**Kick-off: dancing toy robot with light fists**

Our toy customers want a gift robot that a child switches on and watches. It plays a tune, shuffles forward on two boots, swings its arms, and lights its face and fists. It should look like an armoured warrior. We plan 200,000 a year. It is a cheap product: where two answers both work, take the less costly one.

**Use**
- Children from three years, indoors, on smooth floors.
- It moves forward at 10 mm/s or more, with both soles level.
- In a dim room the fists throw coloured spots on floor and walls.
- The tune is clear across a room.
- A child can pose each arm by hand, at least 40 degrees forward and back from hanging. It stays there and still dances.
- Holding a boot or an arm while it runs does no damage.

**Supply**
- 4.5 V from throwaway cells that any shop sells, 1.6 W running, 4 hours on one set.
- The cells' cover opens only with a tool, and nothing comes loose with it.

**Size and mass**
- With its arms down it fits a gift box of 220 x 115 x 270 mm inside (wide, deep, high).
- No more than 550 g with cells.

**Safety**
- ASTM F963, age grade three years and up.
- 67 N, pushed or pulled in any direction at crown, fists or soles, breaks nothing and bends nothing for good.
- It survives drops from 0.9 m.

**Our shop**
- We mould and assemble our own toys.
- The toolroom wants moulds that open in one straight line; any sideways movement needs a good reason.
- The line works with screwdrivers, soldering irons and small hand presses. There is no budget for jigs made for this toy.

**Design reasoning**

## What the brief asks in numbers

At 4.5 V, 1.6 W is 0.35 A, so 4 hours take 1.4 Ah. The toy will weigh about 480 g, or 4.7 N. The 67 N rule is 14 times that, so it sizes the neck, hips and shoulders, while dancing sizes only the drive.

The running current picks the cells. AAA cells hold about 1 Ah and fall short. Three C cells stand 78 mm wide and weigh about 200 g. Three AA cells give about 2 Ah. They go in the back: in the boots, their leads would flex at every step.

## How it shuffles

| Choice | Taken | Alternative, and why it loses |
|---|---|---|
| Leg motion | Level slides, 4 mm each way | Hips hinged 95 mm up tilt the boot 2.4° for the same stroke. Over a 45 mm wheelbase that is 1.9 mm, and the sole clears the floor by 1 mm |
| Motors | One for legs and arms | A second adds about 0.15 A; 4 hours then take all 2 Ah |
| Reduction | Crown wheel and three spur stages | A worm at about 35 % efficiency gives 0.022 N m, against 0.02 needed |
| Motor position | Upright above the gears | Lying across, body and shaft take 34 mm; the gear case is 21 mm wide |

Two cranks of 4 mm radius stand half a turn apart. Each pin runs in an upright slot of a leg slider, which rides on two 2.5 mm steel rods. The crank axis is 95 mm high and the rods are at 85 and 105.5 mm, so the push always lands between them.

Each boot has a plain heel roller and a tyred toe roller with a ratchet. The boot rolls forward and locks when pushed back, so the body gains up to 8 mm a half turn. The 12 ratchet teeth cost up to 3.7 mm of that (π × 14 / 12).

## Torque from motor to crank

Tyres at the limit of their grip (4.7 N × 0.6 × 4 mm), rod friction and two arms need about 0.02 N m. A size 130 motor gives 0.55 mN m at its best point. The train is 24/8 × 30/10 × 36/10 × 36/10 = 117:1; at 65 % efficiency that makes 0.042 N m. At the lighter real load the crank turns at about 75 rpm.

A stalled motor could put 0.27 N m on the crank, so the last wheel drives through a spring-loaded clutch. The spring presses with 12 N, and with 14.4 N as the 0.6 mm ridges ride over. 14.4 N × 3.6 mm × tan 60° (50° flanks plus friction) is about 0.09 N m. The last mesh then carries 10 N, about 22 MPa in the ten-tooth pinion, which acetal bears. Nylon and acetal alternate along the train, so no gear runs on its own material.

The price of the upright motor is a crown wheel that must keep its depth of mesh. A post 0.05 mm behind it takes the thrust.

## Arms that dance and pose

A pin on each slider works a 15.5 mm lever, which swings the arm about 14° each way. Lever and arm meet only through a squeezed O-ring. Holding a 38 g arm at 56° takes 15 N mm; the ring should slip near 70 N mm, still to be tested. A held arm therefore slips its ring and leaves the gears alone.

The journal is hollow for the lamp leads. A lug stops the arm 56° each side of upright, as a pose of 40° and a swing of up to 15° need 55°. The armour's rim is cut back by 1.6 mm for this, since the forearm's cuff would otherwise strike it just past 50°.

## Fists that throw spots

A frosted ball would only glow. Each clear dome has 72 flat facets, 52 of them with a small lens behind. At 13 mm radius in polycarbonate the focal length is 13 / 0.586 = 22 mm. Three lamps per fist run through red, green and blue by themselves, so each fist needs just two leads.

## Where 67 N goes

- **Neck:** the push acts 64 mm above the chest's deck, so 4.3 N m. The sides and flange of the helmet's waist are 2.4 mm thick, and it clasps a 2 mm deck, tied to the chest by two ribs.
- **Hip:** a post of 10.4 x 10.5 mm runs from slider to boot and ends in a tenon, 9 mm thick, clamped between the boot halves. A spine on the slider's inner side takes sideways bending.
- **Shoulder:** a flange between torso and lever traps the arm endways.

## Materials and moulds

| Pieces | Material | Process, and what it asks of the shape |
|---|---|---|
| Shells, leg sliders, gear case, door, speaker clamp, lamp holders | ABS | Injection moulding; mostly 1.4 mm walls, draft, half shells with open backs |
| Domes, visor, chest lens, shoulder inserts, toe windows | PC | Injection moulding; lenses must not lock the core |
| Crown and third gears, clutch dog, cranks, arm levers, rollers | acetal (POM) | Injection moulding; bores along the pull |
| Motor pinion, second and output gears, pawls | PA6 | Injection moulding; as above |
| Tyres, lead grommets | TPE | Injection moulding |
| Crankshaft, guide rods | cold-heading steel C10C | Cold heading; collar and dog seat upset in one blow, then groove and flats cut |
| Battery contacts | steel DC01 | Stamping, nickel plated |
| Clutch and cell springs | spring steel | Coiling |
| Main and lamp boards | FR4 | Etched and soldered |

At 200,000 a year moulds pay for themselves. ABS is chosen over cheaper polystyrene for the drops. Torso, head and arms split front from rear. The boots split lengthwise, which lets axles sit in blind holes and hides the screws on the inner sides. Only the two leg sliders need side movements, because their rod bores run across the pull.

Bought in are the motor, speaker, switch, cells, pins, O-rings, connectors, screws, the clutch's clip and the door's insert.

## Leads and assembly

Twelve leads end in five plugs on one board in the back. Two ribs fence them from the sliders. A rubber grommet grips each arm's pair, so a twist stops short of the solder.

1. Build clutch, gear case, arms, legs with boots, head and back as units.
2. Screw lens and abdomen to the front torso from behind, since the gear case will cover the lens's screw. Then, with it face down, screw in the gear case.
3. Slide each leg onto its crank pin and lock it with its two rods.
4. Hook each arm over its slider's pin and swing it into its half bearing.
5. Add shoulder inserts and head, plug in the leads, close the back with six screws, then fit cells and door.

The shells are their own fixture. For service, one captive screw opens the battery door; screws open the shells.

## Check against the brief

| Target | Verdict |
|---|---|
| Box 220 x 115 x 270 mm | Met: 196 wide, 240 high, 98 deep, about 102 with a boot fully back |
| 550 g | Met: the pieces add up to about 480 g, 69 g of it cells; to be weighed |
| 4.5 V, 1.6 W, 4 h | Voltage met; power and hours to be tested (1.4 Ah of about 2) |
| 10 mm/s, soles level | To be tested: 20 mm/s without ratchet loss, about 11 with the most. Cells run down to 3.6 V make that about 9 (11 × 3.6 / 4.5), so the ratchet needs more than 12 teeth |
| Spots, tune | To be tested |
| Pose 40° each way | Angle met, at rest and dancing: 40 + 15 = 55° (the rearward swing is nearer 15°), and the stop stands at 56°. With a stop at 50° a dancing arm would settle at about 35°. The ring's grip, and the leads at a twist of 56°, are to be tested |
| Held boot or arm | To be tested: clutch and ring slip by calculation |
| 67 N at crown | To be tested: forward or back, estimated 24 to 29 MPa in the deck against 42 at yield, with small spots beyond it, which need a radius or more thickness; sideways not worked out, and due before release |
| 67 N at sole, fore and aft | To be tested: estimated yield at 69 N, hardly any margin, so the section that yields first must grow |
| 67 N at sole, sideways | To be tested: a 6 mm tenon would start to yield at an estimated 35 to 50 N. This one is 1.5 times as thick, and bending strength grows with the square of thickness: 35 N × 1.5² = 79 N. That is the tenon alone: slider, spine and rods must be calculated too. The thicker tenon costs about 2.5 mm of the slim ankle |
| 67 N at fist, against the pose stop | Missed: 6.2 N m puts 460 N on the lug, about 50 MPa; sideways not worked out, and needs its own sum. The lug and the stop it meets must grow until both stay below 42 MPa; that takes room inside the armour, and it has to be worked out how the stop, a rib on a 1.4 mm wall, passes the load on |
| 67 N straight up or down at crown, soles and fists | Not shown: the loads on the neck's deck, the tenon and the flange in the cuff have yet to be worked out |
| ASTM F963, 0.9 m drops | To be tested |
| Cover needs a tool, nothing loose | Met: captive screw |
| Straight moulds, no jigs | Met, except the sliders' side movements, justified above |
| Low cost | Not costed |

The lug is my trade-off for a shoulder that hides inside its armour. At the ankle, a tougher unfilled plastic alone won't save a 6 mm tenon: it would have to yield at 80 MPa (42 × 67 / 35), about twice what ABS bears. Glass-filled nylon can reach that, but it costs more than a thicker tenon.

To the buyer: the model that follows still has the small lug and the small stop that it meets. They hold up its release, because the toy would fail your 67 N rule at the fists.

design.py (build123d, millimetres) builds the pieces and their assembly, and ends with product, the parts list, where each made piece names the folder of its shop programs. Part 1 of 3:

FILE: design.py
"""Dancing toy robot with light fists: one motor shuffles two boots and swings two arms; lamps flash in visor and fists."""

import math
from bisect import bisect
from collections import namedtuple
from functools import cache
from itertools import accumulate

from build123d import *

# The robot faces -y, and its left side is at +x. A half shell is drawn on its parting face, Plane.XZ, and grows toward -y
# ("depth"); a rear half is drawn the same way and then mirrored. Rows are (z, half width, depth, fullness) or
# (z, from, to, depth, fullness); fullness 2 is an ellipse. In an outline, an inner list holds the points of a smooth curve.

# ---------------------------------------------------------------- all mouldings
WALL = 1.4
RIB = 1.2
DRAFT = 1.2
SKIN_DRAFT = 2.5
PLAY = 0.2  # between mouldings that nest or run on each other
LEAD = 0.4  # lead-in at the mouth of a bore or socket
PRESS, FLAT_PRESS, PINION_PRESS = 0.09, 0.06, 0.04  # a moulded bore is this much under a knurl, a flatted end, and the motor's shaft
Screw = namedtuple("Screw", "d length head pilot clear boss")
BIG = Screw(2.6, 8, 4.9, 2.1, 2.9, 5.2)  # torso, helmet and boots
SMALL = Screw(2.2, 6.5, 4.2, 1.7, 2.5, 4.4)  # all other joints
SEAT = 1.5  # plastic under a screw's head
SPIGOT = 1.0  # each boss enters the other half by this much, and locates it

# ---------------------------------------------------------------- torso
CHEST = [(128, 55, 45, 2.3), (140, 56, 48.5, 2.3), (152, 56, 49.5, 2.3), (163, 54, 45.5, 2.3), (174, 50, 37.5, 2.3), (180, 44, 22, 2.4), (182.5, 38, 11, 2.6), (183.5, 30, 2.5, 3)]
BACK = [(128, 55, 25, 2.8), (140, 56, 27, 2.8), (152, 56, 28, 2.8), (163, 54, 27.5, 2.8), (174, 50, 24.5, 2.7), (180, 44, 17.5, 2.6), (182.5, 38, 10, 2.6), (183.5, 30, 2.5, 3)]
CHEST_EDGE = [(0, 135.5), [(13, 136.5), (26, 139.5), (38, 144.5)], (50.3, 151.4), (50.3, 190), (0, 190)]
WAIST = [(100, 35.5, 36, 2.5), (110, 38, 38.5, 2.7), (120, 40.5, 40.5, 2.8), (135, 44, 43, 2.8), (156, 45, 44, 2.6)]
WAIST_BACK = 0.58  # the back's depth, as a share of the front's
WINGS = [(115, 43.5, 40, 3), (125, 46.2, 43, 3.1), (138, 47.2, 45.5, 3.2), (156, 47.3, 46.5, 3.1)]
WINGS_BACK = [(115, 43.5, 22.8, 3), (124, 46.6, 24.8, 3), (134, 50, 26, 3), (156, 50.5, 26.4, 2.8)]
WING_EDGE = [(0, 123.5), (11, 126), (47, 118), (56, 118), (56, 154), (0, 154)]
SLATS = [  # ribs that fork toward the flank
    [(22, 139.4), (38.6, 138.6), (40.8, 141.2), (54, 141.4), (54, 139.9), (41.6, 139.7), (40.8, 138.5), (54, 138), (54, 136.5), (22, 137.9)],
    [(12, 133.6), (35, 132.2), (37, 134.4), (54, 134.4), (54, 132.9), (37.8, 132.9), (37, 131.7), (54, 131), (54, 129.5), (12, 132.2)],
    [(8, 130.2), (32, 125.6), (34.6, 127.6), (54, 125.6), (54, 124.1), (35.4, 126), (34.4, 124.8), (54, 122), (54, 120.4), (32, 123.8), (8, 128.7)]]
BELLY_RING_R, BELLY_RING_DEPTH = 15, 46.4  # the black collar round the bezel
BELLY_PLATES = [[(0, 102), (11.4, 102), (13.6, 128), (0, 128)], [(0, 105), (5.4, 105), (7.8, 127), (0, 127)]]
BELLY_TILES = [[(14.8, 127), (23.8, 127), (23.2, 120.4), (14.2, 120.4)], [(13.8, 113.6), (21.4, 113.2), (20.6, 106.8), (13.2, 106.6)], [(27.4, 125), (44, 122), (44, 111), (25.6, 112.6)], [(25.2, 111), (44, 109), (44, 102), (23.4, 102)]]
HIP_SEAM = [(32.4, 73.4), [(34.7, 76), (37.6, 82)], (39.3, 89.4), (43, 89.4), (36, 71)]  # a shallow channel up each hip
HIP_DEEP = 2.6  # to each side of the seam
HIP_LINING = [(30.2, 73), [(33.5, 76.8), (36.2, 82.4)], (38.1, 91), (44, 91), (36, 69)]  # the wall steps in behind it
WAIST_Z = 103.6  # top of the belt
PANEL = 28  # depth of the flat wall behind the abdomen
PELVIS = [(64, 10, 2.5, 2.4), (65.5, 22, 12, 2.4), (70, 30.5, 22, 2.4), (75, 35, 27.5, 2.4), (82, 38.3, 32, 2.3), (91, 40.5, 35, 2.2), (101, 40.5, 35, 2.2)]
BELT = [(60.5, 23, 27, 2), (72, 31, 36, 2), (81, 37, 39.5, 2), (90, 41, 41, 2), (96, 43.6, 41.3, 2.1), (100, 43.6, 41, 2.1), (104.5, 38, 38.5, 2.3)]
BELT_EDGE = [(0, 62.2), (12.5, 62.2), [(16.5, 72), (21.5, 81), (29, 88)], (41, 90), (47, 90), (47, 108), (0, 108)]
HIP_BAND = [(31, 99.8), (34, 94.6), (50, 94.6), (50, 99.8)]  # a pointed band on each side of the belt
HIP_BAND_ROWS = [(93, 43.2, 41.5, 2.2), (96.5, 44.2, 41.7, 2.2), (101, 44.1, 41.3, 2.2)]
PELVIS_BACK = 0.64
LENS_Z, LENS_D, BEZEL_D, BEZEL_DEPTH, LENS_DEPTH = 137.6, 17.4, 25.4, 52, 55
BEZEL_DISH = (20.8, 0.9)  # a dished ring round the lens: across, deep
STRIP = [(23, 175.2), (42, 174.4), (43.5, 168), (23, 170)]
SHOULDER_RIBS = [(26.5, 15), (34.5, 14)]  # x, and length from the seam
COLLAR = [(0, 163), (2.6, 163), (3, 167.6), (12.7, 176.2), (16.4, 180.2), (21.4, 184.4), (24, 200), (0, 200)]  # the neckline that the helmet sits in
HOSE = [(5.6, 166.4), (8.2, 168.8), (10.8, 171.2), (13.3, 173.6), (15.6, 175.8), (18, 177.6)]  # beads along it
HOSE_D, HOSE_HIGH = 4.4, 2.2
# The armour is a barrel whose axis slopes down and out; its rows run along that axis from the rim.
ARMOUR_AT, ARMOUR_SLOPE = (50.5, 127.5), 31
ARMOUR = [(-42, 14, 57, 20, 2.2), (-32, 5, 62, 26, 2.3), (-20, 1, 64, 29, 2.25), (-11, -1, 65, 30, 2.15), (-5, -1, 65.3, 29.4, 2.1), (-1.5, 0, 65, 27.4, 2.05), (1, 3, 62.5, 24.4, 2.05)]
ARMOUR_BACK = [(-42, 14, 57, 20, 2.2), (-32, 5, 62, 25.5, 2.2), (-20, 1, 64, 27.5, 2.15), (-11, -1, 65, 27.5, 1.95), (-5, -1, 65.3, 26.5, 1.8), (-1.5, 0, 65, 24.5, 1.75), (1, 3, 62.5, 22, 1.75)]
MOUTH = [(-4, 7, 52, 22.5, 2.1), (3, 6, 54, 22.5, 2.1)]  # the opening for the ball
RIM_RISE = 3.2  # the sloping rim is raised by this much, which cuts it back by 1.6: the forearm's cuff then clears it at the arm's stop
ARMOUR_X = 48.4  # its inner wall
DECK_AT, DECK_SLOPE = (40.6, 174.6), 24  # the plane that the shoulder insert stands in
INSERT = [(-3, 20.6, 9.5, 2.6), (5, 20, 11.5, 2.6), (13, 18, 11, 2.6), (21, 14.6, 9, 2.6), (28, 9.8, 6.6, 2.6), (32, 4.4, 4.6, 2.6), (32.8, 1.6, 3.4, 2.6)]  # along the deck, from the skirt's foot
INSERT_SKIRT, TAB, TAB_WIDE, TAB_LONG = 3, 1.2, 5, 2.6  # the tabs that trap inserts and toe windows
PACK = [(0, 110.6), (25.4, 110.6), (25.4, 172), (22, 177), (0, 177)]  # raised back that holds the cells
PACK_DEPTH = 31

# ---------------------------------------------------------------- helmet, drawn about the neck and nodding forward
HEAD_AT, HEAD_NOD = (0, -6, 183), 10
HELMET = [(-4, 17, 24, 2), (3, 22.4, 28, 2.1), (10, 25, 30.3, 2.2), (19, 26.6, 32, 2.2), (27, 27, 32.4, 2.2), (35, 26.2, 31, 2.15), (43, 23.6, 27.4, 2.1), (49, 19, 21.4, 2.05), (53, 12, 12.6, 2), (54.4, 4, 4, 2)]
HELMET_BACK = 0.77
JAW_LINE = [(0, -1.2), (8, -1), [(16, 0.6)], (27, 4.5), (40, 4.5), (40, 70), (0, 70)]
VISOR = [(0, 42.8), [(10, 41.6), (17.6, 36.6)], (20.7, 27), (13.2, 19.3), (12.4, 11.4), (10.6, 9.6), (0, 9.4)]
CREST = [(0, 41), (11.8, 41), (10.4, 62), (0, 62)]
CREST_ROWS = [(38, 26, 30.4, 2.2), (43, 25, 28.6, 2.3), (48, 23.4, 25.4, 2.4), (53, 19, 17.6, 2.4), (56, 14, 9.6, 2.4), (57.2, 8, 3, 2.4)]
TEMPLE = [(20.6, 30), [(19.4, 40)], (17.6, 54), (34, 54), (34, 15), (21.4, 15)]
EAR = [(22.6, 14), [(22.8, 26), (24, 36)], (26, 43), (36, 43), (36, 14)]
CHEEK = [(-2, 22, 27, 2.2), (6, 25.8, 31, 2.3), (13, 29, 34, 2.4), (18, 30.6, 35, 2.4)]
CHEEK_EDGE = [(20.6, 1), (23.4, 16.4), (36, 16.4), (36, 1)]
CHEEK_CORE_Z, CHEEK_CORE_DEPTH, CHEEK_CORE_SLOPE = (5.4, 15), (11.6, 7.2), 0.4  # hollows the cheek guards, front and rear, deeper toward their top
JAW = [(0, -4), (22, -4), (25, 12), (24, 16), (18.6, 15.4), (15.6, 18), (15.2, 7.4), (5, 5), (0, 7.4)]
NECK = [(-6, 12.4, 15, 2.4), (3.4, 20.2, 16, 2.4)]
NECK_HALF, NECK_DEPTH, NECK_FLANGE = 9, (11, 4.5), 12  # its square waist, front and rear, slides into the chest
NECK_WALL, NECK_DECK = 2.4, 2
DECK_RIB, DECK_RIB_X, DECK_RIB_Z = 1, NECK_FLANGE + 0.6, 160  # a rib on each side of the flange ties the deck to the chest: thick at its edge, inner face, foot
CHIN = [(-7, 5.2, 29.6, 2.8), (-4, 7.4, 32.4, 3.4), (0, 7.4, 34.6, 3.6), (4, 6.4, 35, 3.6), (7.4, 4.4, 33.4, 3.2)]

# ---------------------------------------------------------------- arm, drawn hanging from its axis
SHOULDER_Z, ARM_LEAD = 160, 8  # the arms hang this many degrees forward
BALL_X, BALL_R = 57.5, 18.5
ARM_X, ARM_R, ELBOW_R, ELBOW_Z = 76, 11.5, 13.5, -21
CUFF_Z, CUFF_R, CUFF_HIGH = -24.5, 14.3, 9.5
FOREARM = [(-68, 17.6, 17.6, 2), (-60, 18.6, 18.6, 2), (-52, 19.2, 19.2, 2), (-43, 17.8, 17.8, 2), (-33, 14.2, 14.2, 2)]
WRIST_Z, WRIST_R, WRIST_HIGH = -64, 22.2, 4.5
SIDE_PLATE = [(13.4, -65), (14.2, -52), (10, -45.4), (9.2, -35), (24, -35), (24, -65)]
KNOB_Z, KNOB_D, KNOB_X = -54.5, 13, 22
STUD_Z, STUD_D = -29.5, 4.2
WEDGE = [(-64.5, 7.4, 19.6), (-56, 6.6, 22), (-41, 3.6, 18.6), (-40.6, 3.2, 17.8), (-34.5, 2.2, 15.4)]  # z, half width, depth
WEDGE_BARS = [(-53.4, 7.6), (-51, 5.6), (-48.6, 3.4)]  # z, length
DOME_R, DOME_Z = 19.3, -72
FACETS = [(2, 16), (19, 16), (36, 16), (52, 12), (67, 8), (81, 4)]  # degrees below the equator, facets in that ring
LENSLET_R, LENSLET_D, LENSLET_THICK = 13, 8.4, 2.3  # behind a facet; its focal length of 22 throws the lamps on floor and walls as spots

# ---------------------------------------------------------------- boot, drawn with its length along x, toe at -x
BOOT_X = 29.5  # 4.5 outside the leg's middle, which makes the tenon 9 thick
BOOT = [(-1, -47.4, 41, 23, 4.1), (12, -46.4, 40, 23, 4.1), (20, -43.6, 38.5, 22.4, 3.8), (26, -39, 36, 21.4, 3.5), (31, -31, 33.5, 20.2, 3.2), (35, -22, 31, 18.8, 3.1), (40, -15, 28.5, 16.6, 3), (45, -9.5, 25, 13.4, 2.9), (48, -2, 21.5, 9, 2.8)]
SOLE_Z = 1.0
ANKLE_OUT = [(40, -10, 22, 13.4, 3), (52, -8, 20.4, 11, 3), (63.2, -6, 19, 8.6, 3)]
ANKLE_IN = [(40, -10, 22, 15.3, 3), (52, -8, 20.4, 14.9, 3), (63.2, -6, 19, 12.5, 3)]
WELT = [(-55, -3), (50, -3), (50, 25), (30, 25), (22, 12.6), (-26, 14.4), (-31, 20.2), (-55, 20.2)]
TOE_BAND = [(-55, -0.5), (-10.4, -0.5), (-12, 9.8), (-55, 9.8)]
INSTEP = [(-26, 42), (-19.4, 33.4), (1, 18), (19, 18), (40, 36), (40, 54), (-26, 54)]
RINGS = [(12.6, 32.2, 17.6, 26.8, 14), (5, 15.6, 12.6, 28.6, 3)]  # on the outer side: x, z, diameter, depth, lean
INNER_RINGS = [(5, 17, 11, 26.2, 1)]
ARCH = [(3, 21), [(-1.6, 27)], (-2.4, 35), (-7, 38.4), (-6, 41.4), (-1, 39.6), [(5, 45), (14, 46.6)], (24, 41), (22, 24)]
TOE_AT, TOE_SLOPE = (-42, 20.4), 34  # the plane that the toe window is cut square to
TOE_WINDOW = [(0, 0.6), [(8, 1.4)], (13.6, 4), [(16.8, 14)], (16.2, 24.4), (13.8, 25.8), (0, 26.2)]
TOE_SKIRT = 7

# ---------------------------------------------------------------- screws and seats inside the shells
TORSO_SCREWS = [(s * x, z) for x, z in ((33, 93), (34.5, 125.5), (73, 178)) for s in (1, -1)]
BELLY_SCREWS = [(21, 117), (-21, 117)]
LENS_FOOT = 47.5  # floor of the cup that the lens stands in
HELMET_SCREWS = [(s * x, z) for x, z in ((18, 11), (13, 45)) for s in (1, -1)]
VISOR_SCREWS, VISOR_FOOT = [(0, 46), (0, 6)], 16
ARM_SCREWS = [(61.5, 7.5), (75, -13)]
FOREARM_SCREWS = [(0, -37), (0, -51)]
BOOT_SCREWS = [(-32.4, 12), (27, 21)]
EAR_THICK = 1.5

# ---------------------------------------------------------------- gear train, 117 : 1
MODULE, SHIFT, BACKLASH = 0.5, 0.3, 0.06
MOTOR_TEETH, CROWN_TEETH, PINION_TEETH, SECOND_TEETH, THIRD_TEETH, OUTPUT_TEETH = 8, 24, 10, 30, 36, 36
GEAR_Y, CRANK_Z = -8, 95
GEAR_PLAY, BUSH_PLAY = 0.1, 0.12  # of a gear on its pin or shaft, and of the crankshaft in the case
CENTRE_PLAY = -0.05  # the tooth force takes up the bores' play and parts the gears; the last mesh then keeps a contact ratio of 1.18
THIRD_Z = CRANK_Z + MODULE * (PINION_TEETH + OUTPUT_TEETH) / 2 + CENTRE_PLAY
SECOND_Z = THIRD_Z + MODULE * (PINION_TEETH + THIRD_TEETH) / 2 + CENTRE_PLAY
CROWN_Z = SECOND_Z + MODULE * (PINION_TEETH + SECOND_TEETH) / 2 + CENTRE_PLAY
MOTOR_Z, PINION_LONG = CROWN_Z + 13, 5
# Along x: each gear's back, the top of its wheel or disc, its other end (the crown's pinion, then its hub); the third gear faces the other way, so its back comes last
CROWN_X, SECOND_X, THIRD_X, OUTPUT_X = (-4.1, -2.85, 4, 8.85), (0.8, 3.2, 8.8), (-2.2, 5.8, 8.2), (-1.6, 1.4)
CROWN_HIGH, CROWN_FLOAT = 1.17, 0.05  # its teeth, and the gap to the post that takes its thrust
PIN_D, PIN_LONG, PIN_END = 2, 24, 0.35  # ISO 2338; the room at each end takes a pin that is 0.5 long
CASE_HALF, CASE_DEPTH, CASE_FOOT = 10.25, 9, CRANK_Z - 10.5  # inside
CASE_SCREWS = [(0, CASE_FOOT - 4.6), (14.9, 140), (-14.9, 140)]
CASE_LUG_X, CASE_LUG_Z, CASE_LUG_Y, CASE_LUG = 16.2, (108, 126), -11.4, 2
CASE_BEARING = 12.5  # where the crankshaft's bushes end
SHAFT_D, SHAFT_HALF, FLAT_DEEP, FLAT_LONG = 3, 20.5, 0.5, 7.4  # a flat at each end, on opposite sides, sets the cranks half a turn apart
DOG_D, DOG_LONG, DOG_SEAT_D, DOG_TEETH, DOG_HIGH, DOG_FLANK = 10, 2.6, 3.6, 6, 0.6, 50  # greased, it slips at 0.1 N m
COLLAR_X, COLLAR_D = (OUTPUT_X[1] + DOG_LONG, OUTPUT_X[1] + DOG_LONG + 1), 5  # the dog is pressed up to it, and the spring holds it there
CLIP_X, CLIP_GROOVE, CLIP_D, CLIP_THICK = -8.3, 2.3, 6, 0.6  # DIN 6799; it takes the spring's other end
CLUTCH_SPRING = dict(wire=0.6, outer=4.6, active_coils=5, free_length=9.1, fitted_length=OUTPUT_X[0] - CLIP_X - CLIP_THICK)
CRANK_R, CRANK_PIN_D, CRANK_D = 4, 3.2, 13

# ---------------------------------------------------------------- legs and shoulders
LEG_X, POST_Y, POST_WIDE, POST_FRONT = 25, 6, 10.4, 2  # POST_Y: the screw in the boot's neck
POST_CHANNEL = (7.4, 1.4)  # in its front: wide, deep
POST_REAR, POST_CORNER = 12.5, 2.5
POST_Z, TENON_Z, TENON_R = (60, 76), 54.5, 5
TONGUE_WIDE, TONGUE_Z = 4, 46  # the tenon ends in a tongue, which a shelf in the boot holds
POST_POCKETS = [([(6, 61.5), (9.2, 61.5), (9.2, 73.5), (6, 73.5)], 1.8), ([(4, 75.5), (9, 75.5), (4.6, 80.4), (0, 80.4)], -0.3)]  # on the inner side: outline, floor
LEG_SLOT_Z, LEG_SLOT_REAR = 80.6, 21  # top of the slot in the pelvis, and its depth, which takes it right through the back's wall
SLIDER_THICK, SLIDER_Y = 3, (-14, 6)
SPINE_THICK, SPINE_HIGH, SPINE_Z = 2.8, 11.5, (80, 88)  # a rib on the slider's inner side, behind the crank, takes a sideways push on the boot: root, crest's height and ends
ROD_D, ROD_Z, ROD_Y = 2.5, (85, 105.5), (-23, 15)
CRANK_FACE, CRANK_WEB = LEG_X - SLIDER_THICK / 2 - 0.3 - CASE_BEARING - PLAY, 2  # from the hub's end
LEVER_R, LEVER_PIN_D = 15.5, 3  # the legs' stroke swings the arms 14 degrees each way
LEVER_X, LEVER_BORE = (30, 32.8, 39.8), 10.5  # its inner face, the fork's outer face, the sleeve's end
RING_BORE, RING_CORD, RING_SQUEEZE, RING_X = 8, 1.5, 0.3, 36.4  # a stock metric O-ring; greased, it lets the arm slip at 0.07 N m
STUB_D, FLANGE_D, JOURNAL_D = LEVER_BORE - 0.3, 17, 14
FLANGE_X, BEARING_X = (40, 42), (42.3, ARMOUR_X)
LUG_HALF, LUG_R, ARM_STOP, STOP_RISE = 3, (10.5, 16), 56, (3.8, 6.4)  # a lug on the ball meets a rib in the armour, this many degrees from upright
ARM_NECK = (7.5, 7)  # half width and depth of the square waist in the cuff
ARM_WALL, CUFF_WALL = 2.4, 2
GROMMET_X, GROMMET_LONG, GROMMET_D, GROMMET_BORE = 43, 3.6, 8.5, 1.8  # grips both leads in the journal
DOME_RIM_R, DOME_RIM, HOLDER_R, HOLDER_THICK, HOLDER_STAND = 20.9, 1.2, 19, 1.2, 1.8
DOME_RIM_Z = WRIST_Z - 3.2  # underside of the dome's rim
HOLDER_Z = DOME_RIM_Z + DOME_RIM
HOLDER_POST_D, HOLDER_POST, HOLDER_STEM_D, HOLDER_STEM = 7, 15, 3.8, 23.4  # the grey post, and its stem that reaches the dome's pole
ROLLER_D, ROLLER_LONG, ROLLER_Y, TYRE_BORE, TYRE_LONG = 14, 14, (-20, 25), 10, 10
RATCHET_TEETH, RATCHET_R, RATCHET_WIDE, PAWL_AT = 12, (5, 6), 3, (11, 7.5)
PAWL_BACK, PAWL_LIFT = (9, 1.8), 12  # this corner of the pawl meets a rib in the boot after so many degrees; a tooth lifts it by 5
AXLE_LONG = 40  # ISO 2338
BALL_FACE, ARM_END = ARMOUR_X + WALL + 3.6, CUFF_Z + 0.1  # where the ball is cut flat, and where the upper arm ends
ARM_FLANGE_Z = CUFF_Z - CUFF_WALL - 0.1 - ARM_WALL  # underside of the flange in the cuff

# ---------------------------------------------------------------- electrics
CELL_D, CELL_LONG, CELL_PITCH, CELL_DEPTH = 14.3, 50.3, 15.5, 22  # IEC LR6
BAY_HALF, BAY_Z, BAY_FLOOR, BAY_LIP = 23.3, (113, 169), 14.7, PACK_DEPTH - WALL
CONTACT_THICK, CONTACT_WIDE, CONTACT_HIGH, TAIL_WIDE, TAIL_LONG = 0.4, 12.6, 13, 2.6, 5
LOCK_X, LOCK_WIDE, LOCK_FOOT, LOCK_R = 4.2, 1.8, 2, 0.4  # two tabs of each contact pass the bay's floor and are bent over behind it
RAIL_HIGH = 11  # of the slots that hold a contact's edges
PIP_D, PIP_HIGH = 2.4, 0.6  # a dimple on each cell's axis centres the spring, or meets the cell's plus
SINGLES = [(-CELL_PITCH, 1), (CELL_PITCH, -1)]  # x, and the way it faces along z
BRIDGES = [(-CELL_PITCH / 2, -1), (CELL_PITCH / 2, 1)]
CELL_SPRING = dict(wire=0.5, outer=4.8, active_coils=4, free_length=7.5, fitted_length=BAY_Z[1] - BAY_Z[0] - CELL_LONG - 2 * CONTACT_THICK - PIP_HIGH)
DOOR_SCREW_Z, DOOR_TAB_X, DOOR_TAB = 107.6, 10.2, 2.8
DOOR_SCREW = Screw(2.5, 8, 5, 3.5, 2.1, 6.6)  # M2.5, captive: its thread is driven through the door's smaller hole once; the pilot takes a brass insert
DOOR_THREAD, DOOR_WAIST, DOOR_SLEEVE, NUT_LONG = 3, 1.8, 3.2, 4  # undone, the thread lies in a sleeve on the door
FENCE_X, FENCE_Z = 20.4, (BAY_Z[0] + 5, 150)  # two ribs keep the leads from the sliders
BOARD_WIDE, BOARD_HIGH, BOARD_THICK, BOARD_Z, BOARD_DEPTH, BOARD_SCREW_X = 40, 24, 1.6, 97, 16, 16
SOCKET_PITCH, SOCKET_DEEP, SOCKET_HIGH, SOCKET_HOLE, PLUG_HIGH, SOCKET_UP = 1.5, 3.5, 4.5, 0.7, 5.5, 9  # JST ZH, in a row along the board's top edge
SOCKETS = [(-15.5, ["right+", "right-"]), (-9, ["motor-", None, "motor+"]), (-2, ["cell-", "cell+"]), (7.5, ["face+", "face-", "speaker+", "speaker-"]), (15.5, ["left+", "left-"])]  # x, and the lead on each pin
LAMP_D, LAMP_THICK, LED_R, BOARD_HOLE = 22, 1.0, 7, 2.4
LAMP_PADS = [(-1.5, -7.8), (1.5, -7.8)]
SPEAKER_AT, SPEAKER_SEAT, CLAMP_SCREW_X, CLAMP_DEPTH, CLAMP_POST = 28, 15, 18.2, 8, 6
CLAMP_DRAW = 0.2  # its screws bend the bar this far onto their bosses, which presses the speaker with 3.6 N
MOTOR_D, MOTOR_FLATS, MOTOR_BODY, MOTOR_CAP, MOTOR_TABS, MOTOR_SHAFT, MOTOR_SHAFT_L, MOTOR_BOSS, MOTOR_BOSS_H = 20.1, 15.1, 25, 5, 3, 2, 9, 6.1, 1.6  # size 130
MOTOR_KNURL_D, MOTOR_KNURL_LONG = 2.1, 4  # over the ridges of the straight knurl on its shaft's end, which key the pinion
SPEAKER_D, SPEAKER_H, SPEAKER_RIM, SPEAKER_RIM_H, SPEAKER_TRAY, SPEAKER_FLOOR, SPEAKER_CUP, SPEAKER_VENT = 28, 5, 2, 0.6, 2.6, 22, 13.5, 2.2
SWITCH_L, SWITCH_W, SWITCH_H, SWITCH_LEVER, SWITCH_TRAVEL, SWITCH_PITCH, SWITCH_HOLE = 12.7, 6.9, 8, (4, 3, 4), 4, 4.7, 1.6


# ================================================================ sculpted bodies
Forms = namedtuple("Forms", "outer room windows notches")  # a half shell: its skin, its hollow, cuts from outside, cuts from the parting side
LOW = (Align.CENTER, Align.CENTER, Align.MIN)


def tan(degrees):
    return math.tan(math.radians(degrees))


def polar(r, degrees):
    return r * math.cos(math.radians(degrees)), r * math.sin(math.radians(degrees))


def section(z, x0, x1, deep, full, steep):
    """One D-shaped section of a half body; its flanks lean in by the draft."""
    turns = [k * math.pi / 240 for k in range(241)]
    unit = [(math.copysign(abs(math.cos(t)) ** (2 / full), math.cos(t)), abs(math.sin(t)) ** (2 / full) if 0 < k < 240 else 0) for k, t in enumerate(turns)]
    run = [0, *accumulate(math.dist(a, b) for a, b in zip(unit, unit[1:]))]
    spots = [(bisect(run, s := run[-1] * k / 10) - 1, s) for k in range(1, 10)]
    unit = [unit[0], *([a + (b - a) * (s - run[i]) / (run[i + 1] - run[i]) for a, b in zip(unit[i], unit[i + 1])] for i, s in spots), unit[-1]]
    half = (x1 - x0) / 2
    lean = min(tan(SKIN_DRAFT) * steep * deep, 0.4 * half)
    points = [Vector(x0 + half + (half - lean * v) * u, -deep * v, z) for u, v in unit]
    ways = [Vector(-lean, way * deep, 0) * (run[-1] / 10) for way in (-1, 1)]
    return Wire([Edge.make_spline(points, ways, parameters=list(range(11)), scale=False), Edge.make_line(points[-1], points[0])])


def even(rows):
    """Rows at even steps, on curves that pass through the given ones and never overshoot them."""
    steps = [math.hypot(b[0] - a[0], max(abs(v - u) for u, v in zip(a[1:4], b[1:4]))) for a, b in zip(rows, rows[1:])]
    rates = [[(v - u) / h for u, v in zip(a, b)] for a, b, h in zip(rows, rows[1:], steps)]
    slopes = [rates[0], *([2 * p * q / (p + q) if p * q > 0 else 0 for p, q in zip(a, b)] for a, b in zip(rates, rates[1:])), rates[-1]]
    out, count = [], 2 * len(rows) - 1
    for i in range(count):
        s, k = i * sum(steps) / (count - 1), 0
        while k < len(steps) - 1 and s > steps[k]:
            s, k = s - steps[k], k + 1
        t, h = s / steps[k], steps[k]
        out.append([(1 + 2 * t) * (1 - t) ** 2 * a + t * (1 - t) ** 2 * h * p + t * t * (3 - 2 * t) * b + t * t * (t - 1) * h * q for a, b, p, q in zip(rows[k], rows[k + 1], slopes[k], slopes[k + 1])])
    return out


def body(rows, grow=0.0, share=1.0):
    """A smooth half body through rows, grown all round (or shrunk: the room inside a wall); share scales its depth."""
    rows = even([(r[0], -r[1], r[1], r[2] * share, r[3]) if len(r) == 4 else (*r[:3], r[3] * share, r[4]) for r in rows])
    near = [(rows[max(k - 1, 0)], rows[min(k + 1, len(rows) - 1)]) for k in range(len(rows))]
    wires = []
    for (z, x0, x1, deep, full), (a, b) in zip(rows, near):
        dz, slopes = b[0] - a[0], [a[1] - b[1], b[2] - a[2], b[3] - a[3]]
        rise = -grow * math.sin(math.atan2(sum(slopes) + slopes[2], 4 * dz))
        left, right, out = (grow * math.hypot(1, s / dz) + rise * s / dz if abs(s) < 2.5 * dz else grow * 0.3 for s in slopes)
        steep = min(math.hypot(1, max(abs(slopes[0]), abs(slopes[1])) / dz), 3)
        wires.append(section(z + rise, x0 - left, x1 + right, max(deep + out, deep / 2), full, steep))
    return Solid.make_loft(wires)


def depth(shape, x, z):
    """How far a half body reaches from its parting face at x, z."""
    return max((-hit.Y for hit, _ in shape.find_intersection_points(Axis((x, 5, z), (0, -1, 0)))), default=0)


def other_side(outline):
    return [[(-x, z) for x, z in p[::-1]] if isinstance(p, list) else (-p[0], p[1]) for p in outline[::-1]]


def whole(half):
    """A symmetric outline from its right half, which begins and ends on x = 0."""
    points = half + other_side(half)[1:-1]
    for k in (len(half) - 1, 0):
        before, after = points[k - 1], points[k + 1]
        if isinstance(after, list):  # one curve runs through the middle
            joined = before + [points[k]] + after
            points = points[:k - 1] + [joined] + points[k + 2:] if k else points[2:-1] + [joined]
        elif after[1] == points[k][1]:
            points = points[:k] + points[k + 1:]
    return points


def traced(outline, inset, step=None):
    """Each side of an outline as a list of points, moved inward by inset."""
    corners = [k for k, p in enumerate(outline) if not isinstance(p, list)]
    sides = []
    for k, end in zip(corners, corners[1:] + corners[:1]):
        between = outline[(k + 1) % len(outline)]
        points = [outline[k], *(between if isinstance(between, list) else []), outline[end]]
        edge = Edge.make_spline([Vector(p) for p in points]) if len(points) > 2 else Edge.make_line(*points)
        count = max(2, round(edge.length / step)) if step else 2 * len(points) - 3
        sides.append([(edge @ (i / count), (edge % (i / count)).rotate(Axis.Z, 90)) for i in range(count + 1)])
    ring = [p for side in sides for p, _ in side]
    inset *= math.copysign(1, sum(a.cross(b).Z for a, b in zip(ring, ring[1:] + ring[:1])))
    mitres = [(a[-1][1] + b[0][1]) / (1 + a[-1][1].dot(b[0][1])) for a, b in zip(sides[-1:] + sides, sides)]
    out = []
    for side, first, last in zip(sides, mitres, mitres[1:] + mitres[:1]):
        shares = [i / (len(side) - 1) for i in range(len(side))]
        out.append([p + (n + (first - side[0][1]) * (1 - t) + (last - side[-1][1]) * t) * inset for (p, n), t in zip(side, shares)])
    return out


def ring(sides, deep):
    """A closed wire over traced sides, at a depth or on a function of x and z."""
    lifted = [[Vector(p.X, -(deep(p.X, p.Y) if callable(deep) else deep), p.Y) for p in side] for side in sides]
    return Wire([Edge.make_spline(s, parameters=list(range(len(s)))) if len(s) > 2 else Edge.make_line(*s) for s in lifted])


def prism(outline, start, end, inset=0.0, draft=DRAFT):
    """An outline drawn from one depth to another; it has its size less inset at the start, and narrows by the draft."""
    return Solid.make_loft([ring(traced(outline, inset), start), ring(traced(outline, inset + abs(end - start) * tan(draft)), end)], ruled=True)


def raised(base, top, outlines, bevel=0.7):
    """Plates that stand on the body base and reach the body top, with bevelled edges."""
    towers = []
    for outline in outlines:
        foot, crown = traced(outline, -0.15, 2.5), traced(outline, bevel, 2.5)
        towers.append(Solid.make_loft([ring(foot, -3), ring(foot, lambda x, z: depth(base, x, z) - 0.4), ring(crown, lambda x, z: depth(top, x, z) + 0.25), ring(crown, 70)], ruled=True))
    return [plate for tower in towers for plate in (top & tower).solids()]


def both(shapes):
    """Solids on the left, and their mirror images on the right."""
    return [s for shape in shapes for s in (shape, shape.mirror(Plane.YZ))]


def box(x0, x1, z0, z1):
    return [(x0, z0), (x1, z0), (x1, z1), (x0, z1)]


def cone(x, z, d, start, end, draft=0.8):
    """A round post or hole along the pull, d across at the start; it narrows by the draft (or widens, if that is negative)."""
    at = Plane((x, -start, z), x_dir=(1, 0, 0), z_dir=(0, math.copysign(1, start - end), 0))
    long = abs(end - start)
    return Solid.make_cone(d / 2, d / 2 - long * tan(draft), long, at) if draft else Solid.make_cylinder(d / 2, long, at)


def turned(profile, at=Plane.XY):
    """A solid of revolution about the plane's z from (radius, height) points."""
    return Solid.revolve(Face(Wire.make_polygon([(r, 0, h) for r, h in profile])), 360, Axis.Z).moved(at.location)


def facing(x, z, deep=0.0):
    return Plane((x, -deep, z), x_dir=(1, 0, 0), z_dir=(0, -1, 0))


def half_space():
    return Solid.make_box(400, 100, 400, Plane((-200, -100, -130)))


def bead(x, deep, z, d, long):
    """A round-nosed peg along the pull."""
    with BuildPart() as part:
        with BuildSketch(Plane.XZ):
            with BuildLine():
                nose = CenterArc((0, -d / 2), d / 2, 7, 70)
                Polyline(nose @ 1, (0, (nose @ 1).Y), (0, -long), (d / 2 + long * tan(1), -long), nose @ 0)
            make_face()
        revolve(axis=Axis.Z)
    return part.part.rotate(Axis.Z, 270).moved(facing(x, z, deep).location)


def along_x(z=0.0):
    return Plane((0, 0, z), x_dir=(0, 1, 0), z_dir=(1, 0, 0))


def bore(d, low, high, leads=(LEAD, LEAD)):
    """A hole along z with a lead-in at its lower and upper end."""
    ends = [[(d / 2 + lead, end), (d / 2, end + way * lead)] if lead else [(d / 2, end)] for lead, end, way in zip(leads, (low, high), (1, -1))]
    return turned([(0, low), *ends[0], *ends[1][::-1], (0, high)])


def socket(x, z, d, mouth, floor, draft=0.55, lead=LEAD):
    """A blind hole for a pin's end, d across at its floor, with a lead-in at its mouth."""
    r = d / 2 + (floor - mouth - lead) * tan(draft)
    return turned([(0, mouth - 1), (r + lead, mouth - 1), (r + lead, mouth), (r, mouth + lead), (d / 2, floor), (0, floor)], facing(x, z))


def cradle(r, x0, x1):
    """Half a bearing on the shoulder's axis, with a lead-in at both its lips."""
    lips = Face(Wire.make_polygon([(x0, -deep, SHOULDER_Z + way * half) for way, order in ((1, 1), (-1, -1)) for deep, half in ((-1, r + 0.6), (0, r + 0.6), (2, r - 0.7))[::order]]))
    return turned([(0, x0), (r, x0), (r, x1), (0, x1)], along_x(SHOULDER_Z)).fuse(Solid.extrude(lips, (x1 - x0, 0, 0)))


def rib(outline, start=0.0):
    """A rib that runs from a depth to the wall behind it, and thickens on its way."""
    return prism(outline, start if start else -1, 56, 0, -0.55)


Fixings = namedtuple("Fixings", "proud posts windows notches")


def fixings(skin, sites, screw, head, reach=0.0):
    """Screw columns: a sunk seat in the half that takes the head, a boss with a pilot hole and a spigot in the other.
    reach moves the face where they meet into the head's half."""
    out = Fixings([], [], [], [])
    for x, z in sites:
        deep = depth(skin, x, z)
        if head:
            out.posts.append(cone(x, z, screw.head + 2.8, reach or -1, deep + 6, -0.7))
            out.windows.append(cone(x, z, screw.head + 0.5, reach + SPIGOT + SEAT, deep + 8, -0.7))
            out.notches.append(turned([(0, -1), (screw.boss / 2 + 0.1 + LEAD, -1), (screw.boss / 2 + 0.1 + LEAD, 0), (screw.boss / 2 + 0.1, LEAD), (screw.boss / 2 + 0.1, SPIGOT), (screw.clear / 2, SPIGOT), (screw.clear / 2, SPIGOT + SEAT + 0.5), (0, SPIGOT + SEAT + 0.5)], facing(x, z, reach)))
        else:
            tip = -reach - SPIGOT
            out.proud.append(cone(x, z, screw.boss, 0, tip))
            out.posts.append(cone(x, z, screw.boss, 0, deep + 6, -0.7))
            out.notches.append(pilot(x, z, tip, min(deep - 2.6, tip + 10 * screw.pilot), screw))
    return out


def pilot(x, z, start, end, screw=SMALL):
    """A tapered pilot hole with a lead-in; it has its size halfway along the thread's grip."""
    way, long = math.copysign(1, end - start), abs(end - start)
    r = lambda deep: screw.pilot / 2 + ((screw.length - SEAT) / 2 - deep) * tan(0.75)
    return turned([(u, start + way * v) for u, v in [(0, -1), (r(0) + 0.3, -1), (r(0) + 0.3, 0), (r(0.4), 0.4), (r(long), long), (0, long)]], facing(x, z))


def half_disc(r, low, high, x=0.0):
    """Half a disc about an upright axis; both its faces lean in by the draft."""
    return prism(box(x - r - 1, x + r + 1, low, high), 0, r + 1, 0, 0.55) & Solid.make_cylinder(r, high - low + 2, Plane((x, 0, low - 1), x_dir=(0, 1, 0), z_dir=(0, 0, 1)))


def forms_of(skin, hollow, fix, posts=(), windows=(), notches=()):
    """Puts columns, ribs and bosses into the hollow."""
    with BuildPart() as room:
        add(hollow)
        add([*fix.posts, *posts], mode=Mode.SUBTRACT)
    return Forms(skin.fuse(*fix.proud) if fix.proud else skin, room.part, [*fix.windows, *windows], [*fix.notches, *notches])


def moulded(forms, mirrored=False):
    """The half shell that these forms leave."""
    with BuildPart() as shell:
        add(forms.outer)
        for cut in (forms.windows, [forms.room], forms.notches):
            if cut:
                add(cut, mode=Mode.SUBTRACT)
        if mirrored:
            mirror(about=Plane.XZ, mode=Mode.REPLACE)
    return shell.part


# ================================================================ torso
DECK = Pos(DECK_AT[0], 0, DECK_AT[1]) * Rot(0, -DECK_SLOPE, 0)
ARMOUR_PLACE = Pos(ARMOUR_AT[0], 0, ARMOUR_AT[1]) * Rot(0, 90 + ARMOUR_SLOPE, 0) * Rot(0, 0, 180)
HEAD = Pos(*HEAD_AT) * Rot(HEAD_NOD, 0, 0)
TOE = Pos(TOE_AT[0], 0, TOE_AT[1]) * Rot(0, -TOE_SLOPE, 0)
LYING = Rot(0, 0, -90) * Rot(-90, 0, 0)  # lays an outline's z along x, and its depth up
NECK_Z = NECK[0][0]
NECK_UNDER = NECK_Z - NECK_DECK - 2 * PLAY  # top of the flange


def above_deck(inset):
    """What is cut away over the left shoulder; inset moves its floor and its end wall into the shell."""
    x, z = DECK_AT
    return prism([(x, z), (x + 50, z + 50 * tan(DECK_SLOPE)), (x + 50, z + 40), (x, z + 40)], -1, 60, -inset, -0.7)


def armour(grow, front):
    """The left shoulder's armour."""
    low, high = [(ARMOUR_AT[0] + u, ARMOUR_AT[1] + RIM_RISE + v) for u, v in (polar(-4, 90 - ARMOUR_SLOPE), polar(80, 90 - ARMOUR_SLOPE))]
    with BuildPart() as part:
        add(ARMOUR_PLACE * body(ARMOUR if front else ARMOUR_BACK, grow).mirror(Plane.XZ))
        add(prism([low, high, (44, high[1]), (44, 178), (36, 172), (36, 164), (low[0], 153)], -1, 40, -grow, 0.7), mode=Mode.INTERSECT)
    return part.part


def collar(inset, front):
    """The dish that the helmet sits in; its front floor lies square to the neck."""
    seam = HEAD_AT[2] + (NECK_Z - PLAY) / math.cos(math.radians(HEAD_NOD)) - HEAD_AT[1] * tan(HEAD_NOD) - (NECK_DECK - WALL if inset and front else 0)
    floor = lambda deep: seam - deep * tan(HEAD_NOD if front else DRAFT) - max(deep - 20, 0) * 0.24 * front
    over = Solid.make_loft([ring(traced(box(-40, 40, floor(d), 210), -inset), d) for d in ((-2, 20, 62) if front else (-2, 62))], ruled=True)
    return over & prism(whole(COLLAR), -1, 60, -inset, -0.7)


def belt(grow, share):
    return body(BELT, grow, share) & prism(box(-50, 50, 55, WAIST_Z), -1, 50, -grow, 0.7)


def shoulders(grow, front):
    """Chest or back with both armours, as skin or as hollow."""
    with BuildPart() as part:
        add(body(CHEST if front else BACK, grow))
        add(prism(whole(CHEST_EDGE), -1, 60, -grow, 0.7), mode=Mode.INTERSECT)
        add(both([armour(grow, front)]))
        add([*both([above_deck(-grow)]), collar(-grow, front)], mode=Mode.SUBTRACT)
    return part.part


def bezel(grow):
    r, top = BEZEL_D / 2 + grow, BEZEL_DEPTH + grow
    return turned([(0, 5), (r + 0.5, 5), (r, top - 2.2), (r - 1.4, top), (0, top)], facing(0, LENS_Z))


def torso_skin(front):
    share = 1 if front else PELVIS_BACK
    pelvis, boss = body(PELVIS, 0, share), DOOR_SCREW.boss / 2
    with BuildPart() as skin:
        add(shoulders(0, front))
        add(both([Pos(x, 0, 183.3 - (x - 26) * 0.04) * Rot(7, 0, 0) * bead(0, long, -0.3, 2.8, long + 3) & half_space() for x, long in SHOULDER_RIBS]))
        if front:
            chest = body(CHEST)
            add(both(raised(chest, body(CHEST, 1.2), [STRIP])))
            noses = [(x, z, depth(chest, x, z) + HOSE_HIGH) for x, z in HOSE]
            add(both([bead(x, nose, z, HOSE_D, nose) for x, z, nose in noses]))  # their tails run back under the helmet to the parting face
            add([bezel(0), body(WAIST, -WALL - PLAY) & prism(box(-60, 60, 90, 170), -1, PANEL)])
        else:
            add([body(WAIST, 0, WAIST_BACK), body(WINGS_BACK) & prism(whole(WING_EDGE), -1, 40)])
            add([prism(whole(PACK), PACK_DEPTH, 5, 0, -0.7), prism(box(-boss, boss, DOOR_SCREW_Z - boss, BAY_Z[0]), BAY_LIP - DOOR_SLEEVE, 15, 0, -1)])
            add(prism(box(-30, 30, 100, BAY_Z[1] + PLAY), BAY_LIP, 40, 0, -3), mode=Mode.SUBTRACT)  # the door's seat
        add(pelvis)
        add(raised(pelvis, belt(0, share), [whole(BELT_EDGE)], 2.2))
        add(both(raised(body(BELT, 0, share), body(HIP_BAND_ROWS, 0, share), [HIP_BAND], 0.6)))
    return skin.part

def torso_hollow(front):
    share = 1 if front else PELVIS_BACK
    with BuildPart() as room:
        add(shoulders(-WALL, front))
        if front:
            add([bezel(-WALL), body(WAIST, -2 * WALL - PLAY) & prism(box(-60, 60, 90, 170), -1, PANEL - WALL)])
        else:
            add([body(WAIST, -WALL, WAIST_BACK), body(WINGS_BACK, -WALL) & prism(whole(WING_EDGE), -1, 40, WALL)])
            add(prism(whole([(0, BAY_Z[1] - 0.3), (PACK[1][0], BAY_Z[1] - 0.3), *PACK[2:]]), BAY_LIP, 5, WALL, -0.7))
        add(body(PELVIS, -WALL, share))
        add(belt(-WALL, share) & prism(whole(BELT_EDGE), -1, 50, WALL + 1.2))
    return room.part


def insert_outline():
    side = [(half, along) for along, half, _, _ in INSERT]
    return whole([(0, -1.6), (side[0][0] - 0.1, -1.6), side[1:-1], side[-1], (0, side[-1][1])])


def shoulder_fittings(front):
    """Ribs and notches that both torso halves have on each side: arm bearings and stop, seat of the insert, rod bosses, leg slot."""
    tip = INSERT[-1][0]
    stop = box(ARMOUR_X + WALL / 2, BALL_FACE - 0.6, *(SHOULDER_Z + rise for rise in STOP_RISE))
    lug_side = lambda x, z: LUG_HALF / math.cos(math.radians(ARM_STOP)) + (z - SHOULDER_Z) * tan(ARM_STOP)
    rod_start, rod_end = (abs(ends[0 if front else 1]) for ends in (SLIDER_Y, ROD_Y))
    posts = [rib(box(x, x + WALL, 140, 190)) for x in BEARING_X]
    posts += [Solid.make_loft([ring(traced(stop, 0), lug_side), ring(traced(stop, -0.4), 40)], ruled=True)]
    posts += [DECK * rib(box(tip - 3, tip + 12, -INSERT_SKIRT - 0.1 - RIB, -INSERT_SKIRT - 0.1))]
    posts += [cone(LEG_X, z, ROD_D + 2.7, rod_start + CRANK_R + PLAY, 40, -0.7) for z in ROD_Z]
    posts += [rib(HIP_LINING)]
    notches = [socket(LEG_X, z, ROD_D + 0.05, rod_start + CRANK_R + PLAY, rod_end + PLAY, 0, 0.7) for z in ROD_Z]
    notches += [cradle(JOURNAL_D / 2 + 0.15, 41, 52)]
    notches += [ARMOUR_PLACE * body(MOUTH, 0, 1 if front else 0.88).mirror(Plane.XZ)]
    notches += [DECK * LYING * prism(insert_outline(), -INSERT_SKIRT - 0.1, 0.6, -0.15, 0) - prism(box(30, DECK_AT[0], 165, 190), -30, 30, 0, 0)]
    notches += [DECK * prism(box(tip - 2, tip + TAB_LONG + PLAY, -INSERT_SKIRT - 0.1, TAB - INSERT_SKIRT + 0.1), -1, TAB_WIDE / 2 + PLAY)]
    travel = CRANK_R + 0.5 - POST_FRONT if front else LEG_SLOT_REAR
    notches += [prism(box(LEG_X - POST_WIDE / 2 - 0.5, LEG_X + POST_WIDE / 2 + 0.5, 58, LEG_SLOT_Z), travel, -1, 0, -1)]
    notches += [prism(HIP_SEAM, -1, HIP_DEEP)]
    return both(posts), both(notches)


@cache
def torso_front_forms():
    skin = torso_skin(True)
    posts, notches = shoulder_fittings(True)
    lug_face = -GEAR_Y - CASE_LUG_Y
    for x, z in [(s * CASE_LUG_X, z) for z in CASE_LUG_Z for s in (1, -1)]:
        posts.append(cone(x, z, SMALL.boss, lug_face, PANEL, -0.7))
        notches.append(pilot(x, z, lug_face, PANEL - WALL))
    posts += both([rib(box(DECK_RIB_X, DECK_RIB_X + DECK_RIB, DECK_RIB_Z, 190))])
    posts.append(cone(0, LENS_Z, BEZEL_D - 1.6, LENS_FOOT - WALL, LENS_DEPTH, -0.7))
    notches.append(cone(0, LENS_Z, SMALL.clear, LENS_FOOT - WALL - 1, LENS_FOOT + 1, 0))
    cup = cone(0, LENS_Z, LENS_D + 0.5, LENS_FOOT, LENS_DEPTH + 1, -0.7)
    dish = turned([(0, BEZEL_DEPTH - BEZEL_DISH[1]), (LENS_D / 2, BEZEL_DEPTH - BEZEL_DISH[1]), (BEZEL_DISH[0] / 2, BEZEL_DEPTH - 0.3), (BEZEL_DISH[0] / 2 + 0.2, BEZEL_DEPTH + 1), (0, BEZEL_DEPTH + 1)], facing(0, LENS_Z))
    notches += [cone(x, z, SMALL.clear, PANEL - 3, PANEL + 1, 0) for x, z in BELLY_SCREWS]
    notches.append(prism(box(-NECK_HALF - PLAY, NECK_HALF + PLAY, 170, 180), NECK_DEPTH[0] + 4.9, -1, 0, -0.5))
    return forms_of(skin, torso_hollow(True), fixings(skin, TORSO_SCREWS, BIG, False), posts, [cup, dish], notches)


def contact_place(x, way):
    """A contact stands on the bay's floor with its back on an end wall."""
    return Pos(x, BAY_FLOOR, BAY_Z[way < 0]) * Rot(0, 0 if way > 0 else 180, 0)


def battery_bay():
    """The pocket for three cells, with dividers, slotted rails for the contacts' edges, and a slit for their tabs."""
    low, high = BAY_Z
    seats = [(x, BAY_Z[way < 0], way, (CONTACT_WIDE + CELL_PITCH * bridge) / 2 + 0.1) for bridge, places in enumerate((SINGLES, BRIDGES)) for x, way in places]
    across = lambda x, half, z, way, start, end: box(x - half, x + half, *sorted((z + way * start, z + way * end)))
    with BuildPart() as bay:
        add(prism(box(-BAY_HALF, BAY_HALF, low, high), BAY_FLOOR, PACK_DEPTH + 1, 0, -0.5))
        for x in (-CELL_PITCH / 2, CELL_PITCH / 2):
            add(prism(box(x - 0.6, x + 0.6, low + 9, high - 9), BAY_FLOOR - 1, CELL_DEPTH - 2), mode=Mode.SUBTRACT)
        add([prism(across(x + s * (half + 0.4), 1.8, z, way, -1, 1.8), BAY_FLOOR - 1, BAY_FLOOR + RAIL_HIGH, 0, 0.55) for x, z, way, half in seats for s in (1, -1)], mode=Mode.SUBTRACT)
        add([prism(across(x, half, z, way, -0.04, CONTACT_THICK + 0.1), BAY_FLOOR, PACK_DEPTH + 1, 0, -0.5) for x, z, way, half in seats])
        add([prism(across(x, LOCK_X + LOCK_WIDE / 2 + PLAY, z, way, -0.04, CONTACT_THICK + LOCK_R - 0.04), BAY_FLOOR - WALL - 0.5, BAY_FLOOR, 0, 0) for x, z, way, _ in seats])
    return bay.part


@cache
def torso_rear_forms():
    skin = torso_skin(False)
    posts, notches = shoulder_fittings(False)
    posts += [prism(box(-BAY_HALF, BAY_HALF, *BAY_Z), BAY_FLOOR - WALL, 40, -WALL, -0.5)]
    posts += both([rib(box(LEVER_X[0] - 0.3 - WALL, LEVER_X[0] - 0.3, SHOULDER_Z - 7.5, SHOULDER_Z + 7.5))])
    posts += [cone(s * BOARD_SCREW_X, BOARD_Z, SMALL.boss, BOARD_DEPTH, 30, -0.7) for s in (1, -1)]
    posts += both([rib(box(FENCE_X, FENCE_X + RIB, *FENCE_Z), 2)])
    notches += both([cradle(STUB_D / 2 + 0.2, 26, 31), pilot(BOARD_SCREW_X, BOARD_Z, BOARD_DEPTH, 22.4)])
    notches += both([prism(box(DOOR_TAB_X - DOOR_TAB / 2 - PLAY, DOOR_TAB_X + DOOR_TAB / 2 + PLAY, BAY_Z[1] - 0.1, BAY_Z[1] + 3), BAY_LIP, 5, 0, -0.5)])
    slot = (SWITCH_LEVER[0] + SWITCH_TRAVEL + 1) / 2, (SWITCH_LEVER[1] + 1) / 2
    windows = [battery_bay(), cone(0, DOOR_SCREW_Z, DOOR_SCREW.pilot, BAY_LIP - DOOR_SLEEVE - NUT_LONG - 0.8, BAY_LIP, 0), prism(box(-slot[0], slot[0], BOARD_Z - slot[1], BOARD_Z + slot[1]), 23, 30, 0, -2)]
    return forms_of(skin, torso_hollow(False), fixings(skin, TORSO_SCREWS, BIG, True), posts, windows, notches)


def make_torso_front():
    return moulded(torso_front_forms())


def make_torso_rear():
    return moulded(torso_rear_forms(), True)


def abdomen_forms():
    waist, wings = body(WAIST), body(WINGS)
    with BuildPart() as skin:
        add(waist)
        add(raised(waist, body(WAIST, 0.9), [whole(BELLY_PLATES[0])], 0.5) + both(raised(waist, body(WAIST, 0.7), BELLY_TILES, 0.5)))
        add(raised(waist, body(WAIST, 1.7), [whole(BELLY_PLATES[1])], 0.8))
        add(wings & prism(whole(WING_EDGE), -1, 60))
        add(both(raised(wings, body(WINGS, 0.7), SLATS, 0.35)))
        add(turned([(0, 38), (BELLY_RING_R + 0.6, 38), (BELLY_RING_R + 0.3, BELLY_RING_DEPTH - 0.8), (BELLY_RING_R - 0.5, BELLY_RING_DEPTH), (0, BELLY_RING_DEPTH)], facing(0, LENS_Z)))
    hollow = body(WAIST, -WALL).fuse(body(WINGS, -WALL) & prism(whole(WING_EDGE), -1, 60, WALL))
    posts = [cone(x, z, SMALL.boss, PANEL, 45, -0.7) for x, z in BELLY_SCREWS]
    chest = whole([*CHEST_EDGE[:3], (CHEST_EDGE[2][0], 160), (0, 160)])
    neighbours = [prism(chest, -1, 52, -PLAY, 0.7), prism(box(-45, 45, 95, WAIST_Z), -1, 45, -PLAY, 0.7), cone(0, LENS_Z, BEZEL_D + 1.6, -1, 52, 0.65)]  # chest, belt and bezel
    return forms_of(skin.part, hollow, Fixings([], [], [], []), posts, [], neighbours + [pilot(x, z, PANEL, PANEL + 6) for x, z in BELLY_SCREWS])


def make_abdomen():
    return moulded(abdomen_forms())


def make_chest_lens():
    """Drawn about its own axis, standing on its foot."""
    r, high = LENS_D / 2, LENS_DEPTH - LENS_FOOT
    with BuildPart() as lens:
        with BuildSketch(Plane.XZ):
            with BuildLine():
                Polyline((r, high - 3), (r + 0.1, 0), (r - 1.4, 0), (r - 1.5, high - 3.8))
                TangentArc((0, high - 1.5), (r - 1.5, high - 3.8), tangent=(1, 0))
                Line((0, high - 1.5), (0, high))
                TangentArc((0, high), (r, high - 3), tangent=(1, 0))
            make_face()
        revolve(axis=Axis.Z)
        Cone(SMALL.boss / 2, SMALL.boss / 2 + 0.1, high - 0.8, align=LOW)
        add(facing(0, 0).location.inverse() * pilot(0, 0, 0, high - 1.6), mode=Mode.SUBTRACT)
    return lens.part


def make_shoulder_insert():
    """Drawn in the deck's plane, standing on its skirt's foot."""
    tip, lean = INSERT[-1][0], tan(DECK_SLOPE)
    end = lambda inset, far: prism([(inset - (INSERT_SKIRT + 1) * lean, -1), (far, -1), (far, 20), (inset + (20 - INSERT_SKIRT) * lean, 20)], -30, 30, 0, 0)
    with BuildPart() as insert:
        add(LYING * body(INSERT) & end(0.3, 40))
        add(LYING * body(INSERT[:-1], -1.3) & end(1.8, tip - 2.2), mode=Mode.SUBTRACT)
        with Locations((-2.3, 0, 0), (tip + TAB_LONG - 2.1, 0, 0)):
            Box(4.2, TAB_WIDE, TAB, align=LOW)
    return insert.part


# ================================================================ helmet
def neck(front):
    """The square waist and the flange that the chest's deck runs between."""
    deep, under = NECK_DEPTH[0 if front else 1], NECK_UNDER
    return [prism(box(-NECK_HALF, NECK_HALF, under - 0.5, NECK_Z + 0.5), 0, deep, 0, 0.5), prism(box(-NECK_FLANGE, NECK_FLANGE, under - NECK_WALL, under), 0, deep, 0, 0.5)]


@cache
def helmet_forms(front):
    share = 1 if front else HELMET_BACK
    dome, foot = body(HELMET, 0, share), lambda grow: prism(box(-23, 23, NECK_Z + 0.01, 10), -1, 30, -grow, 0.6)
    with BuildPart() as skin:
        add(dome)
        add(raised(dome, body(CREST_ROWS, 0, share), [whole(CREST)], 1.9))
        add(both(raised(dome, body(HELMET, 0.7, share), [TEMPLE], 0.5)))
        add(both(raised(dome, body(HELMET, 1.7, share), [EAR], 0.9)))
        if front:
            add(raised(dome, body(HELMET, 1.2), [whole(JAW)], 0.9))
        add(both(raised(dome, body(CHEEK, 0, share), [CHEEK_EDGE], 1.0)))
        add(prism(whole(JAW_LINE), -1, 45), mode=Mode.INTERSECT)
        add([body(NECK, 0, share) & foot(0), *neck(front)])
        if front:
            add(body(CHIN) & prism(box(-12, 12, NECK_Z + 0.4, CHIN[-1][0] - 0.1), 8, 45, 0, 0.7))
    pocket, pocket_floor = box(-36, 36, *CHEEK_CORE_Z), lambda x, z: CHEEK_CORE_DEPTH[0 if front else 1] + (z - CHEEK_CORE_Z[0]) * CHEEK_CORE_SLOPE
    with BuildPart() as hollow:
        add(body(HELMET, -WALL, share) & prism(whole(JAW_LINE), -1, 45, WALL))
        add([body(NECK, -WALL, share) & foot(-NECK_WALL), body(CREST_ROWS, -WALL, share) & prism(whole(CREST), -1, 45, WALL + 1.4)])
        add(body(CHEEK, -WALL - 0.1, share) & Solid.make_loft([ring(traced(pocket, 0), -1), ring(traced(pocket, 0.3), pocket_floor)], ruled=True))
        if front:
            add(body(CHIN, -WALL) & prism(box(-12, 12, NECK_Z + 0.4, 4), 8, 45, WALL, 0.7))
    notches = [prism(box(NECK_WALL - NECK_HALF, NECK_HALF - NECK_WALL, NECK_Z - 7, NECK_Z + 4), -1, NECK_DEPTH[0 if front else 1] - WALL, 0, 0.6)]
    posts, windows = [], []
    if front:
        seat = VISOR_FOOT + EAR_THICK
        posts += [cone(x, z, SMALL.boss, seat, 40, -0.7) for x, z in VISOR_SCREWS]
        notches += [visor_prism(-0.15), *(pilot(x, z, seat, seat + 5.8) for x, z in VISOR_SCREWS)]
    else:
        r, bar = SPEAKER_D / 2, CLAMP_DEPTH + WALL + CLAMP_DRAW
        posts += [turned([(r + 0.25, SPEAKER_SEAT - 1), (r + 1.4, SPEAKER_SEAT - 1), (r + 1.8, 30), (r - 1.4, 30), (r - 1, SPEAKER_SEAT), (r + 0.12, SPEAKER_SEAT)], facing(0, SPEAKER_AT))]
        posts += both([cone(CLAMP_SCREW_X, SPEAKER_AT, SMALL.boss + 1.6, bar, 30, -0.7)])
        notches += both([pilot(CLAMP_SCREW_X, SPEAKER_AT, bar, bar + 6.4), prism(box(3.2, 5, 50, 60), -1, 1.6)])
        grille = [(0, 0), *(polar(r, a) for r, count in ((4.8, 6), (9.6, 12)) for a in range(0, 360, 360 // count))]
        windows += [cone(x, SPEAKER_AT + z, 2.4, 18, 30, -0.7) for x, z in grille]
    return forms_of(skin.part, hollow.part, fixings(skin.part, HELMET_SCREWS, BIG, not front), posts, windows, notches)


def visor_prism(inset):
    return prism(whole(VISOR), VISOR_FOOT, 37, inset - 0.2, 0.8)


def make_helmet_front():
    return moulded(helmet_forms(True))


def make_helmet_rear():
    return moulded(helmet_forms(False), True)


def make_visor():
    with BuildPart() as visor:
        add(body(HELMET, 0.15) & visor_prism(0))
        for x, z in VISOR_SCREWS:
            with BuildSketch(facing(x, z, VISOR_FOOT)):
                with Locations((0, math.copysign(1.5, SPEAKER_AT - z))):
                    SlotCenterToCenter(3, 5.4, rotation=90)
                Circle(SMALL.clear / 2, mode=Mode.SUBTRACT)
            extrude(amount=EAR_THICK)
        add(body(HELMET, -1.3) & visor_prism(1.6), mode=Mode.SUBTRACT)
    return visor.part
